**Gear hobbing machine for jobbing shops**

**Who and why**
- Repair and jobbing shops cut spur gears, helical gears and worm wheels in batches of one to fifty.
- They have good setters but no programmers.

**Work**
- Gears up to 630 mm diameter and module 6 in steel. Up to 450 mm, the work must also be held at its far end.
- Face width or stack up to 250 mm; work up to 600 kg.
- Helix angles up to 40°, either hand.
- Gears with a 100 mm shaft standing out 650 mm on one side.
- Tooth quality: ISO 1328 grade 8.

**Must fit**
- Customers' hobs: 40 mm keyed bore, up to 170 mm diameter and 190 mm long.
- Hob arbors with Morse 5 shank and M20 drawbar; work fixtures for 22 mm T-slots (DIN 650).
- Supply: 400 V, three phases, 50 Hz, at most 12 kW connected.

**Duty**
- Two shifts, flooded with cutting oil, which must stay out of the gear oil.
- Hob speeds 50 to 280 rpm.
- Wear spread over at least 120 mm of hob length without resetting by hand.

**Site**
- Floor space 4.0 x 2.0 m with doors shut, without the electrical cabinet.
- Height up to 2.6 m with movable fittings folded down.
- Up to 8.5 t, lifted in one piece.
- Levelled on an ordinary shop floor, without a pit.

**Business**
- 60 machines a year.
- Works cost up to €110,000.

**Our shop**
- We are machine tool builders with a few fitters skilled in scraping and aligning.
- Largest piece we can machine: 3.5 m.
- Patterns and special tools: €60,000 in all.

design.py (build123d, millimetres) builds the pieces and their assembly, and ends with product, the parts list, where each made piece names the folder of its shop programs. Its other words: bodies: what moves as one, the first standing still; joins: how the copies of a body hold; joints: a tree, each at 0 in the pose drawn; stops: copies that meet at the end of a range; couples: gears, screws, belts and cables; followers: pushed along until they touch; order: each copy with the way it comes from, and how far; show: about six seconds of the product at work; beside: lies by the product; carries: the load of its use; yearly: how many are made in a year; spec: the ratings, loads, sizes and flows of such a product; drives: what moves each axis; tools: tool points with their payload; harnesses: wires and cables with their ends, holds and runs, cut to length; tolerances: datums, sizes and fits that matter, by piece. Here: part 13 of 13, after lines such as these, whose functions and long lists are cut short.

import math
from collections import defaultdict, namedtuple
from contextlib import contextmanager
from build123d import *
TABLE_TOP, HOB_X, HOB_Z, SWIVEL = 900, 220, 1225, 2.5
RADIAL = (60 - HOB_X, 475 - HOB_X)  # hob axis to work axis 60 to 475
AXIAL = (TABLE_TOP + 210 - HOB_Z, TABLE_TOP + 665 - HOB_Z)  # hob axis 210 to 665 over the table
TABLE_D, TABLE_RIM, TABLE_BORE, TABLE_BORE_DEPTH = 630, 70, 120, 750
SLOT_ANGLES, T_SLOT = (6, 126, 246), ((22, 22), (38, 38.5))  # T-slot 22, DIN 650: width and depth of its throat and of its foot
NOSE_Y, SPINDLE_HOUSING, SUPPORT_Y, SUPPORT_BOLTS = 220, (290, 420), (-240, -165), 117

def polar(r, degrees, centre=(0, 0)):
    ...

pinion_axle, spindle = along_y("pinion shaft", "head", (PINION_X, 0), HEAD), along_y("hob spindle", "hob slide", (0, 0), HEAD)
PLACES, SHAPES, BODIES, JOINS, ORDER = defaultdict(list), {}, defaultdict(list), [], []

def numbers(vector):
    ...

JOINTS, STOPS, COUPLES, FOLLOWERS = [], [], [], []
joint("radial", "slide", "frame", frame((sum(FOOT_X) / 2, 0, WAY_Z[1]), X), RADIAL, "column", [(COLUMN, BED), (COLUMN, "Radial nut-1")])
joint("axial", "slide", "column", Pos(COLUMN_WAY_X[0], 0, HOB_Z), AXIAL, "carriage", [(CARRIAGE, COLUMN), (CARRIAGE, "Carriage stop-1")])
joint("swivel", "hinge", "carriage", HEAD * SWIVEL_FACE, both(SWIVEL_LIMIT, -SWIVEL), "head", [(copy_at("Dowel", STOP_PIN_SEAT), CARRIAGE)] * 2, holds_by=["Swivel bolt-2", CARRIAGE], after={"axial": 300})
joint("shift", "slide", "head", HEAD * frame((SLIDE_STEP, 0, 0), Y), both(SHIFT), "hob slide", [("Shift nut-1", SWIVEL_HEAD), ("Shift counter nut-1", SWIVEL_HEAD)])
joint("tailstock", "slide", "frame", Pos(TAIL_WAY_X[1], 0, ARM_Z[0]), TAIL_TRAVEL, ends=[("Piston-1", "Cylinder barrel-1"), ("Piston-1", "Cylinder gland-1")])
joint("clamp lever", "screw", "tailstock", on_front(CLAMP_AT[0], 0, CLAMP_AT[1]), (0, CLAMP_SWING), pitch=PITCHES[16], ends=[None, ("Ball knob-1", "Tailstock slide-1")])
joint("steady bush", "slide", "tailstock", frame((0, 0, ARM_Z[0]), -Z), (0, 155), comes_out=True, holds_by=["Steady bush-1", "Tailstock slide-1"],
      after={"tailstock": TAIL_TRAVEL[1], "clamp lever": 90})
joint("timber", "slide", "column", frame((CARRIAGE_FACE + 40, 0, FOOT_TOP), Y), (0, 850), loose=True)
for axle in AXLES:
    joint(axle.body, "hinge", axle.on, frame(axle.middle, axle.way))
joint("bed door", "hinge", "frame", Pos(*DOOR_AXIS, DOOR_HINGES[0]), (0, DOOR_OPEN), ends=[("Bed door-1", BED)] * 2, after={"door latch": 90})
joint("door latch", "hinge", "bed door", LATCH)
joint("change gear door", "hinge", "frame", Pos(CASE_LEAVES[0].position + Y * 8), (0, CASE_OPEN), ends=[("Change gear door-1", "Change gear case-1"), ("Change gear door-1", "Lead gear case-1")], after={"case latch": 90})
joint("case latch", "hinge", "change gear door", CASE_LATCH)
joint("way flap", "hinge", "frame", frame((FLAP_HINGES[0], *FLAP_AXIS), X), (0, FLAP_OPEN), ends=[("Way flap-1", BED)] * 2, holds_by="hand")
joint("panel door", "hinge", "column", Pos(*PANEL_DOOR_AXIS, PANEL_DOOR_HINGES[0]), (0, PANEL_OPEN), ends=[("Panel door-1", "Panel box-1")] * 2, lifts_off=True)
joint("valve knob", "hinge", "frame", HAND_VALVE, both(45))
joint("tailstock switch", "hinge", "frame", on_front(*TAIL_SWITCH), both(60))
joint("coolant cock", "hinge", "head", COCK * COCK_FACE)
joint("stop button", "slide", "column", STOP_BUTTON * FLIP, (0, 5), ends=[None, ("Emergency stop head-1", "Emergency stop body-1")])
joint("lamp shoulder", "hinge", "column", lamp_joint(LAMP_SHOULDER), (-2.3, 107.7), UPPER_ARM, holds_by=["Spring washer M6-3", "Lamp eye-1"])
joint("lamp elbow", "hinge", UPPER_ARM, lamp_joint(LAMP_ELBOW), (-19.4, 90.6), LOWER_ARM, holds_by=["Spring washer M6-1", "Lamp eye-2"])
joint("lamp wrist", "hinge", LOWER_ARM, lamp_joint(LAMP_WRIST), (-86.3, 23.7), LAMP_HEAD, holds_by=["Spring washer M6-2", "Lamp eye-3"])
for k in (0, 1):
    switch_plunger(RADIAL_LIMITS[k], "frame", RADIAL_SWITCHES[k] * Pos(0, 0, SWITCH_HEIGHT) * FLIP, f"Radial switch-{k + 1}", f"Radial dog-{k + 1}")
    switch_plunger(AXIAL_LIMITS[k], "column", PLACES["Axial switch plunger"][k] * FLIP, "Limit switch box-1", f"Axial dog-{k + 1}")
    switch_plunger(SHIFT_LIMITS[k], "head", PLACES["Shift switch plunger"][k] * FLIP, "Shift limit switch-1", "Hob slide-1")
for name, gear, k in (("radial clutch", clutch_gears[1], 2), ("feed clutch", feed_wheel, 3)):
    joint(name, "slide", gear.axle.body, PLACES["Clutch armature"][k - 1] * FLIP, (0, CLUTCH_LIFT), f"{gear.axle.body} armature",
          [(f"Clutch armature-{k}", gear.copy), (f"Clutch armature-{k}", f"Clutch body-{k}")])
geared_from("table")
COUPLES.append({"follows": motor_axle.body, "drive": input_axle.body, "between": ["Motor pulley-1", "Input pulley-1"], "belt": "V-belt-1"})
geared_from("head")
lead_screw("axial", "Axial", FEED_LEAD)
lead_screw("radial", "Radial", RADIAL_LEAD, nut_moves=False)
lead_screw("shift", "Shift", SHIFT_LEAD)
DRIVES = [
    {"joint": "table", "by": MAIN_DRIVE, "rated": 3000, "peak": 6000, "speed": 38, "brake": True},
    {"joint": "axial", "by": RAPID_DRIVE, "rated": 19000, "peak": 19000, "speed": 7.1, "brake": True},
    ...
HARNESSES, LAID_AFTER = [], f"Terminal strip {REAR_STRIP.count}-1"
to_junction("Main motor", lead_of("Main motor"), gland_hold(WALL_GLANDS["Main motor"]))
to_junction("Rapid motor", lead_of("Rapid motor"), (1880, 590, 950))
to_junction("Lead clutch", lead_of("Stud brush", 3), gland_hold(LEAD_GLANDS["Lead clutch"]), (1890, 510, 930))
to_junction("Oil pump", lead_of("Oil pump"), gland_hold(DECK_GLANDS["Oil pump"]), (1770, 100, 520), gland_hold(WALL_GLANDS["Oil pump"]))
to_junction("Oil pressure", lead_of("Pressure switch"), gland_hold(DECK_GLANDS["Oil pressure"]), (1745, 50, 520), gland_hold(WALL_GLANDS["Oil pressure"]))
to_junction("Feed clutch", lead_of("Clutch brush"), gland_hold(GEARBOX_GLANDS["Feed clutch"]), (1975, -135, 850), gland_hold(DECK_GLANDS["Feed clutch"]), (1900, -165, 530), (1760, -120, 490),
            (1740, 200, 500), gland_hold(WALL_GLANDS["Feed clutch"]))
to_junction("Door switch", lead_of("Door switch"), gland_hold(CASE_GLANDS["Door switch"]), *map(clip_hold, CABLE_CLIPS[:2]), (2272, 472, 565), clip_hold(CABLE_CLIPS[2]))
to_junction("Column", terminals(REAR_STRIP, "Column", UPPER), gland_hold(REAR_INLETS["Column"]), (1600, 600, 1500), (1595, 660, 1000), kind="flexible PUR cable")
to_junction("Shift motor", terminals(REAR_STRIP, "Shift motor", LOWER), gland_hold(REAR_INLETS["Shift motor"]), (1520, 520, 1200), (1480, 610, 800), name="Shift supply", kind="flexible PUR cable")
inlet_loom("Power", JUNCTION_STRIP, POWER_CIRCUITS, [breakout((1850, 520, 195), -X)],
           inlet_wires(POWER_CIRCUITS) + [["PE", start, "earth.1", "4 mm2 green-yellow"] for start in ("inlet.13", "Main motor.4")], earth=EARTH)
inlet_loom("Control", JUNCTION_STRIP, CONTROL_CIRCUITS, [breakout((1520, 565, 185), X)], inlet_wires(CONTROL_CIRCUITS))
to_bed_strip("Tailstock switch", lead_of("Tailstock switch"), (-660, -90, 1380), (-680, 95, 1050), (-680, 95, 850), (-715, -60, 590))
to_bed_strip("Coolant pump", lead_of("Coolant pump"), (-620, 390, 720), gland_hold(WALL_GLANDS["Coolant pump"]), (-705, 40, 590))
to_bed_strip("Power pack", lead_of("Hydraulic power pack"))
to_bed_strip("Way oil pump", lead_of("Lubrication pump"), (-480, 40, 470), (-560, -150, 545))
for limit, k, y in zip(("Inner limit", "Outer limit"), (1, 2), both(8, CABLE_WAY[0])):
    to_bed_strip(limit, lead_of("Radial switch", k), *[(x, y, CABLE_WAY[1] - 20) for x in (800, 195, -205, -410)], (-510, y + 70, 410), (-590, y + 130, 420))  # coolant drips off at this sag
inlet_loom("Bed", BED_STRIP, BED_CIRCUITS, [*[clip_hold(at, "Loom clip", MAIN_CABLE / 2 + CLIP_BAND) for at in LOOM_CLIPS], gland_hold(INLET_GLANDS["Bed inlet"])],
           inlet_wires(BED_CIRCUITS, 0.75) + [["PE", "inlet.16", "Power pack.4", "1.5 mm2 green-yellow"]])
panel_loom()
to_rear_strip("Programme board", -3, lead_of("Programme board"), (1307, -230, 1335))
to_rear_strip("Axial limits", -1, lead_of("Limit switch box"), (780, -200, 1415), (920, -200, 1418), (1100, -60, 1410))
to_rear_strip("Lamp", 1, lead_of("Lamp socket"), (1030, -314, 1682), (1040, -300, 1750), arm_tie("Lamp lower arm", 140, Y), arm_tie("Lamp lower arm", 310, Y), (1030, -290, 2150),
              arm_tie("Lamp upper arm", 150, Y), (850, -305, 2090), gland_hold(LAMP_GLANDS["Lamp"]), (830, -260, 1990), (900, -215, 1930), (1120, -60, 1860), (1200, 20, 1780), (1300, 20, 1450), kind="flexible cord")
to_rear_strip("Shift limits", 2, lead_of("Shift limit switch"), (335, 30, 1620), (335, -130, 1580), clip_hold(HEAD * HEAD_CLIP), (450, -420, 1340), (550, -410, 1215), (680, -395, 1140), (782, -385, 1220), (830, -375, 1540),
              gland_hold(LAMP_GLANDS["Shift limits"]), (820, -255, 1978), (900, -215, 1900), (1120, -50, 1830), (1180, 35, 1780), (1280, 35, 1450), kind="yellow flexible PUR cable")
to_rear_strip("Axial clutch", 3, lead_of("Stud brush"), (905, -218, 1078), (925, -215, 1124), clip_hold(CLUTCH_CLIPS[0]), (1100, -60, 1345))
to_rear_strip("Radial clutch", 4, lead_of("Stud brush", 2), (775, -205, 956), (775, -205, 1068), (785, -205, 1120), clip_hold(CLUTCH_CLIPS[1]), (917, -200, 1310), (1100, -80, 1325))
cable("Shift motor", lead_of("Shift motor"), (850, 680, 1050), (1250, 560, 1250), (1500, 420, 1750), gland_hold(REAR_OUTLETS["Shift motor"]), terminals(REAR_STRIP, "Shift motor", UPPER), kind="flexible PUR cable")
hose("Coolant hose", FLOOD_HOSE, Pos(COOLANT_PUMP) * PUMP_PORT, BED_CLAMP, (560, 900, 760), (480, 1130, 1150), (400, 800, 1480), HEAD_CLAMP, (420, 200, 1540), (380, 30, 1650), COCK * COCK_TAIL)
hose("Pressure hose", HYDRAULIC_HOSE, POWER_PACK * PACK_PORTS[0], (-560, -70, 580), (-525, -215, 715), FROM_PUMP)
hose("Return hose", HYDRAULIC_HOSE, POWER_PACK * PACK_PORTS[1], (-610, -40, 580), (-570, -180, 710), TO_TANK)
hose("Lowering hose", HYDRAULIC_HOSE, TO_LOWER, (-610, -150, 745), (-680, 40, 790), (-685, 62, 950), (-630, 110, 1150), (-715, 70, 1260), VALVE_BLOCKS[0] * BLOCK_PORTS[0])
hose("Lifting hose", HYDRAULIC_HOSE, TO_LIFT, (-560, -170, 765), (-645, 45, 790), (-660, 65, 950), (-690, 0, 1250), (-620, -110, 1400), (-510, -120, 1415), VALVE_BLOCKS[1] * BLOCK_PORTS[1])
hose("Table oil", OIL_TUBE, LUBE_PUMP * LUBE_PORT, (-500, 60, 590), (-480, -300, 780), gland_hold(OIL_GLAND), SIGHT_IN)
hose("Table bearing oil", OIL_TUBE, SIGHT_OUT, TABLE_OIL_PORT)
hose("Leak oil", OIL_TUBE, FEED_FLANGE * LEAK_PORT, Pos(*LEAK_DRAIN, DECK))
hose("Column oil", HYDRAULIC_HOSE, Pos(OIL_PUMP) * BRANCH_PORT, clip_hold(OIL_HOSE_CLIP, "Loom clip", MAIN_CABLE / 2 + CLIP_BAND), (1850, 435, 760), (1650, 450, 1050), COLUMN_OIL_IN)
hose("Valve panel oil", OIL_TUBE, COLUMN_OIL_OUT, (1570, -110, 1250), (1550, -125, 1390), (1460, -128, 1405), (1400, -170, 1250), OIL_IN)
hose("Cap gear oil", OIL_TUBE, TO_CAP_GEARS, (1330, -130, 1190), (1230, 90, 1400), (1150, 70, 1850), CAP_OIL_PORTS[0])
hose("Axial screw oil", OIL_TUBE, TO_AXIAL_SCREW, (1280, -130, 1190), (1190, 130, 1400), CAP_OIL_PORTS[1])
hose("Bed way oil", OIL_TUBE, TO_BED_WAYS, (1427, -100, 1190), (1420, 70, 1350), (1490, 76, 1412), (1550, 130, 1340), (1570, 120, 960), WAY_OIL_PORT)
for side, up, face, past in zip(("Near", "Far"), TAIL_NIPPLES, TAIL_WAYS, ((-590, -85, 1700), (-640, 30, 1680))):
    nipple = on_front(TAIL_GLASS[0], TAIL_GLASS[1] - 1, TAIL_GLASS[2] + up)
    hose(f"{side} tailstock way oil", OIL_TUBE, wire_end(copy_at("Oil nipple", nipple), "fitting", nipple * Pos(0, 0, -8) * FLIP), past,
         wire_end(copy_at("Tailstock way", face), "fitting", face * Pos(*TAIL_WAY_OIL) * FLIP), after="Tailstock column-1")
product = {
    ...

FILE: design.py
    "joints": JOINTS,
    "stops": STOPS,
    "couples": COUPLES,
    "followers": FOLLOWERS,
    "drives": DRIVES,
    # The power cabinet stands apart, with isolator, fuses, contactors, overload relays and the control. Its lines end at three connectors.
    # 400 V, three phases, 21 A, from the mains; each motor has its contactor and overload relay:
    #   main motor 15 A, rapid motor 2.6 A, oil pump 0.4 A: Power inlet, then the cable of the same name
    #   shift motor 0.4 A: Power inlet, Shift supply, Shift motor
    #   hydraulic power pack 1.9 A, coolant pump 0.4 A: Bed inlet, then Power pack and Coolant pump
    # 24 V, 10 A, from the cabinet's transformer; each load has its relay and a fuse of 4 A:
    #   feed clutch 1 A, lead clutch 1 A: Control inlet, then the cable of the same name
    #   axial clutch 1 A, radial clutch 1 A, lamp 1.7 A: Control inlet, Column, then the cable of the same name
    #   the table's way oil pump 1.7 A: Bed inlet, Way oil pump
    # Inputs of the control, 24 V; the stop button, the door switch and the oil pressure switch drop all drives:
    #   buttons, stop button and pilot lamp (Panel), Programme board, Axial limits, Shift limits: Column, Control inlet
    #   Door switch, Oil pressure: Control inlet
    #   Inner limit, Outer limit, Tailstock switch: Bed inlet
    "harnesses": HARNESSES,
    "tools": [{"on": "Table-1", "at": [0, 0, TABLE_TOP], "payload_kg": 700}],
    "beside": ["Chip tray-1"],
    "order": ORDER,
    # These joints are aligned at assembly, and their dowel holes then reamed through both pieces
    "tolerances": {"together": [["Bed", piece] for piece in ("Table housing", "Tailstock column", "Nut bracket", "Gearbox housing")]
                   + [["Column", "Column cap"], ["Column", "Feed plate"], ["Gearbox housing", "Bearing plate"], ["Swivel head", "Hob gear case"], ["Hob gear case", "Hob gear cover"]]},
    "show": [
        {"move": {"timber": 850}, "seconds": 0.5},
        {"move": {"tailstock": 140, "axial": 300, "radial": 220}, "seconds": 1.2},
        {"move": {"swivel": 25, "shift": 60}, "seconds": 0.8},
        {"move": {"swivel": 0, "shift": -30, "tailstock": 0}, "seconds": 0.8},
        {"move": {"radial": -60, "axial": 100}, "seconds": 1},
        {"move": {"table": 90, "axial": -20}, "seconds": 2.5, "steady": True},
    ],
    "carries": [{"on": ["Table-1"], "newtons": 7000}],
    "spec": {
        "size": [3470, 1660, 2365],
        "grams": 7000000,
        "volts": 400,
        "watts": 10000,
        "mates": [["Hob spindle-1", "MT5 socket", numbers(spindle.at(NOSE_Y).position), numbers(-spindle.way)], ["Hob arbor-1", "hob arbor 40"],
                  ["Table-1", "T-slot 22", numbers((*polar(TABLE_D / 2 - 60, SLOT_ANGLES[0]), TABLE_TOP - T_SLOT[0][1])), numbers((*polar(1, SLOT_ANGLES[0]), 0))]],
        "work": [
            {"drive": "radial", "by": "motor", "out": "radial", "travel": RADIAL[1] - RADIAL[0], "newtons": 4000, "rated": 27000},
            {"drive": "axial", "by": "motor", "out": "axial", "travel": AXIAL[1] - AXIAL[0], "newtons": 8000, "rated": 19000},
        ],
        "loads": [{"on": "Hob spacer-2", "newtons": 9000, "way": [1, 0, 2], "at": [HOB_X, 0, HOB_Z]}, {"in": "Cylinder barrel-1", "bar": 30}],  # the cut of a module 7 hob
    },
}
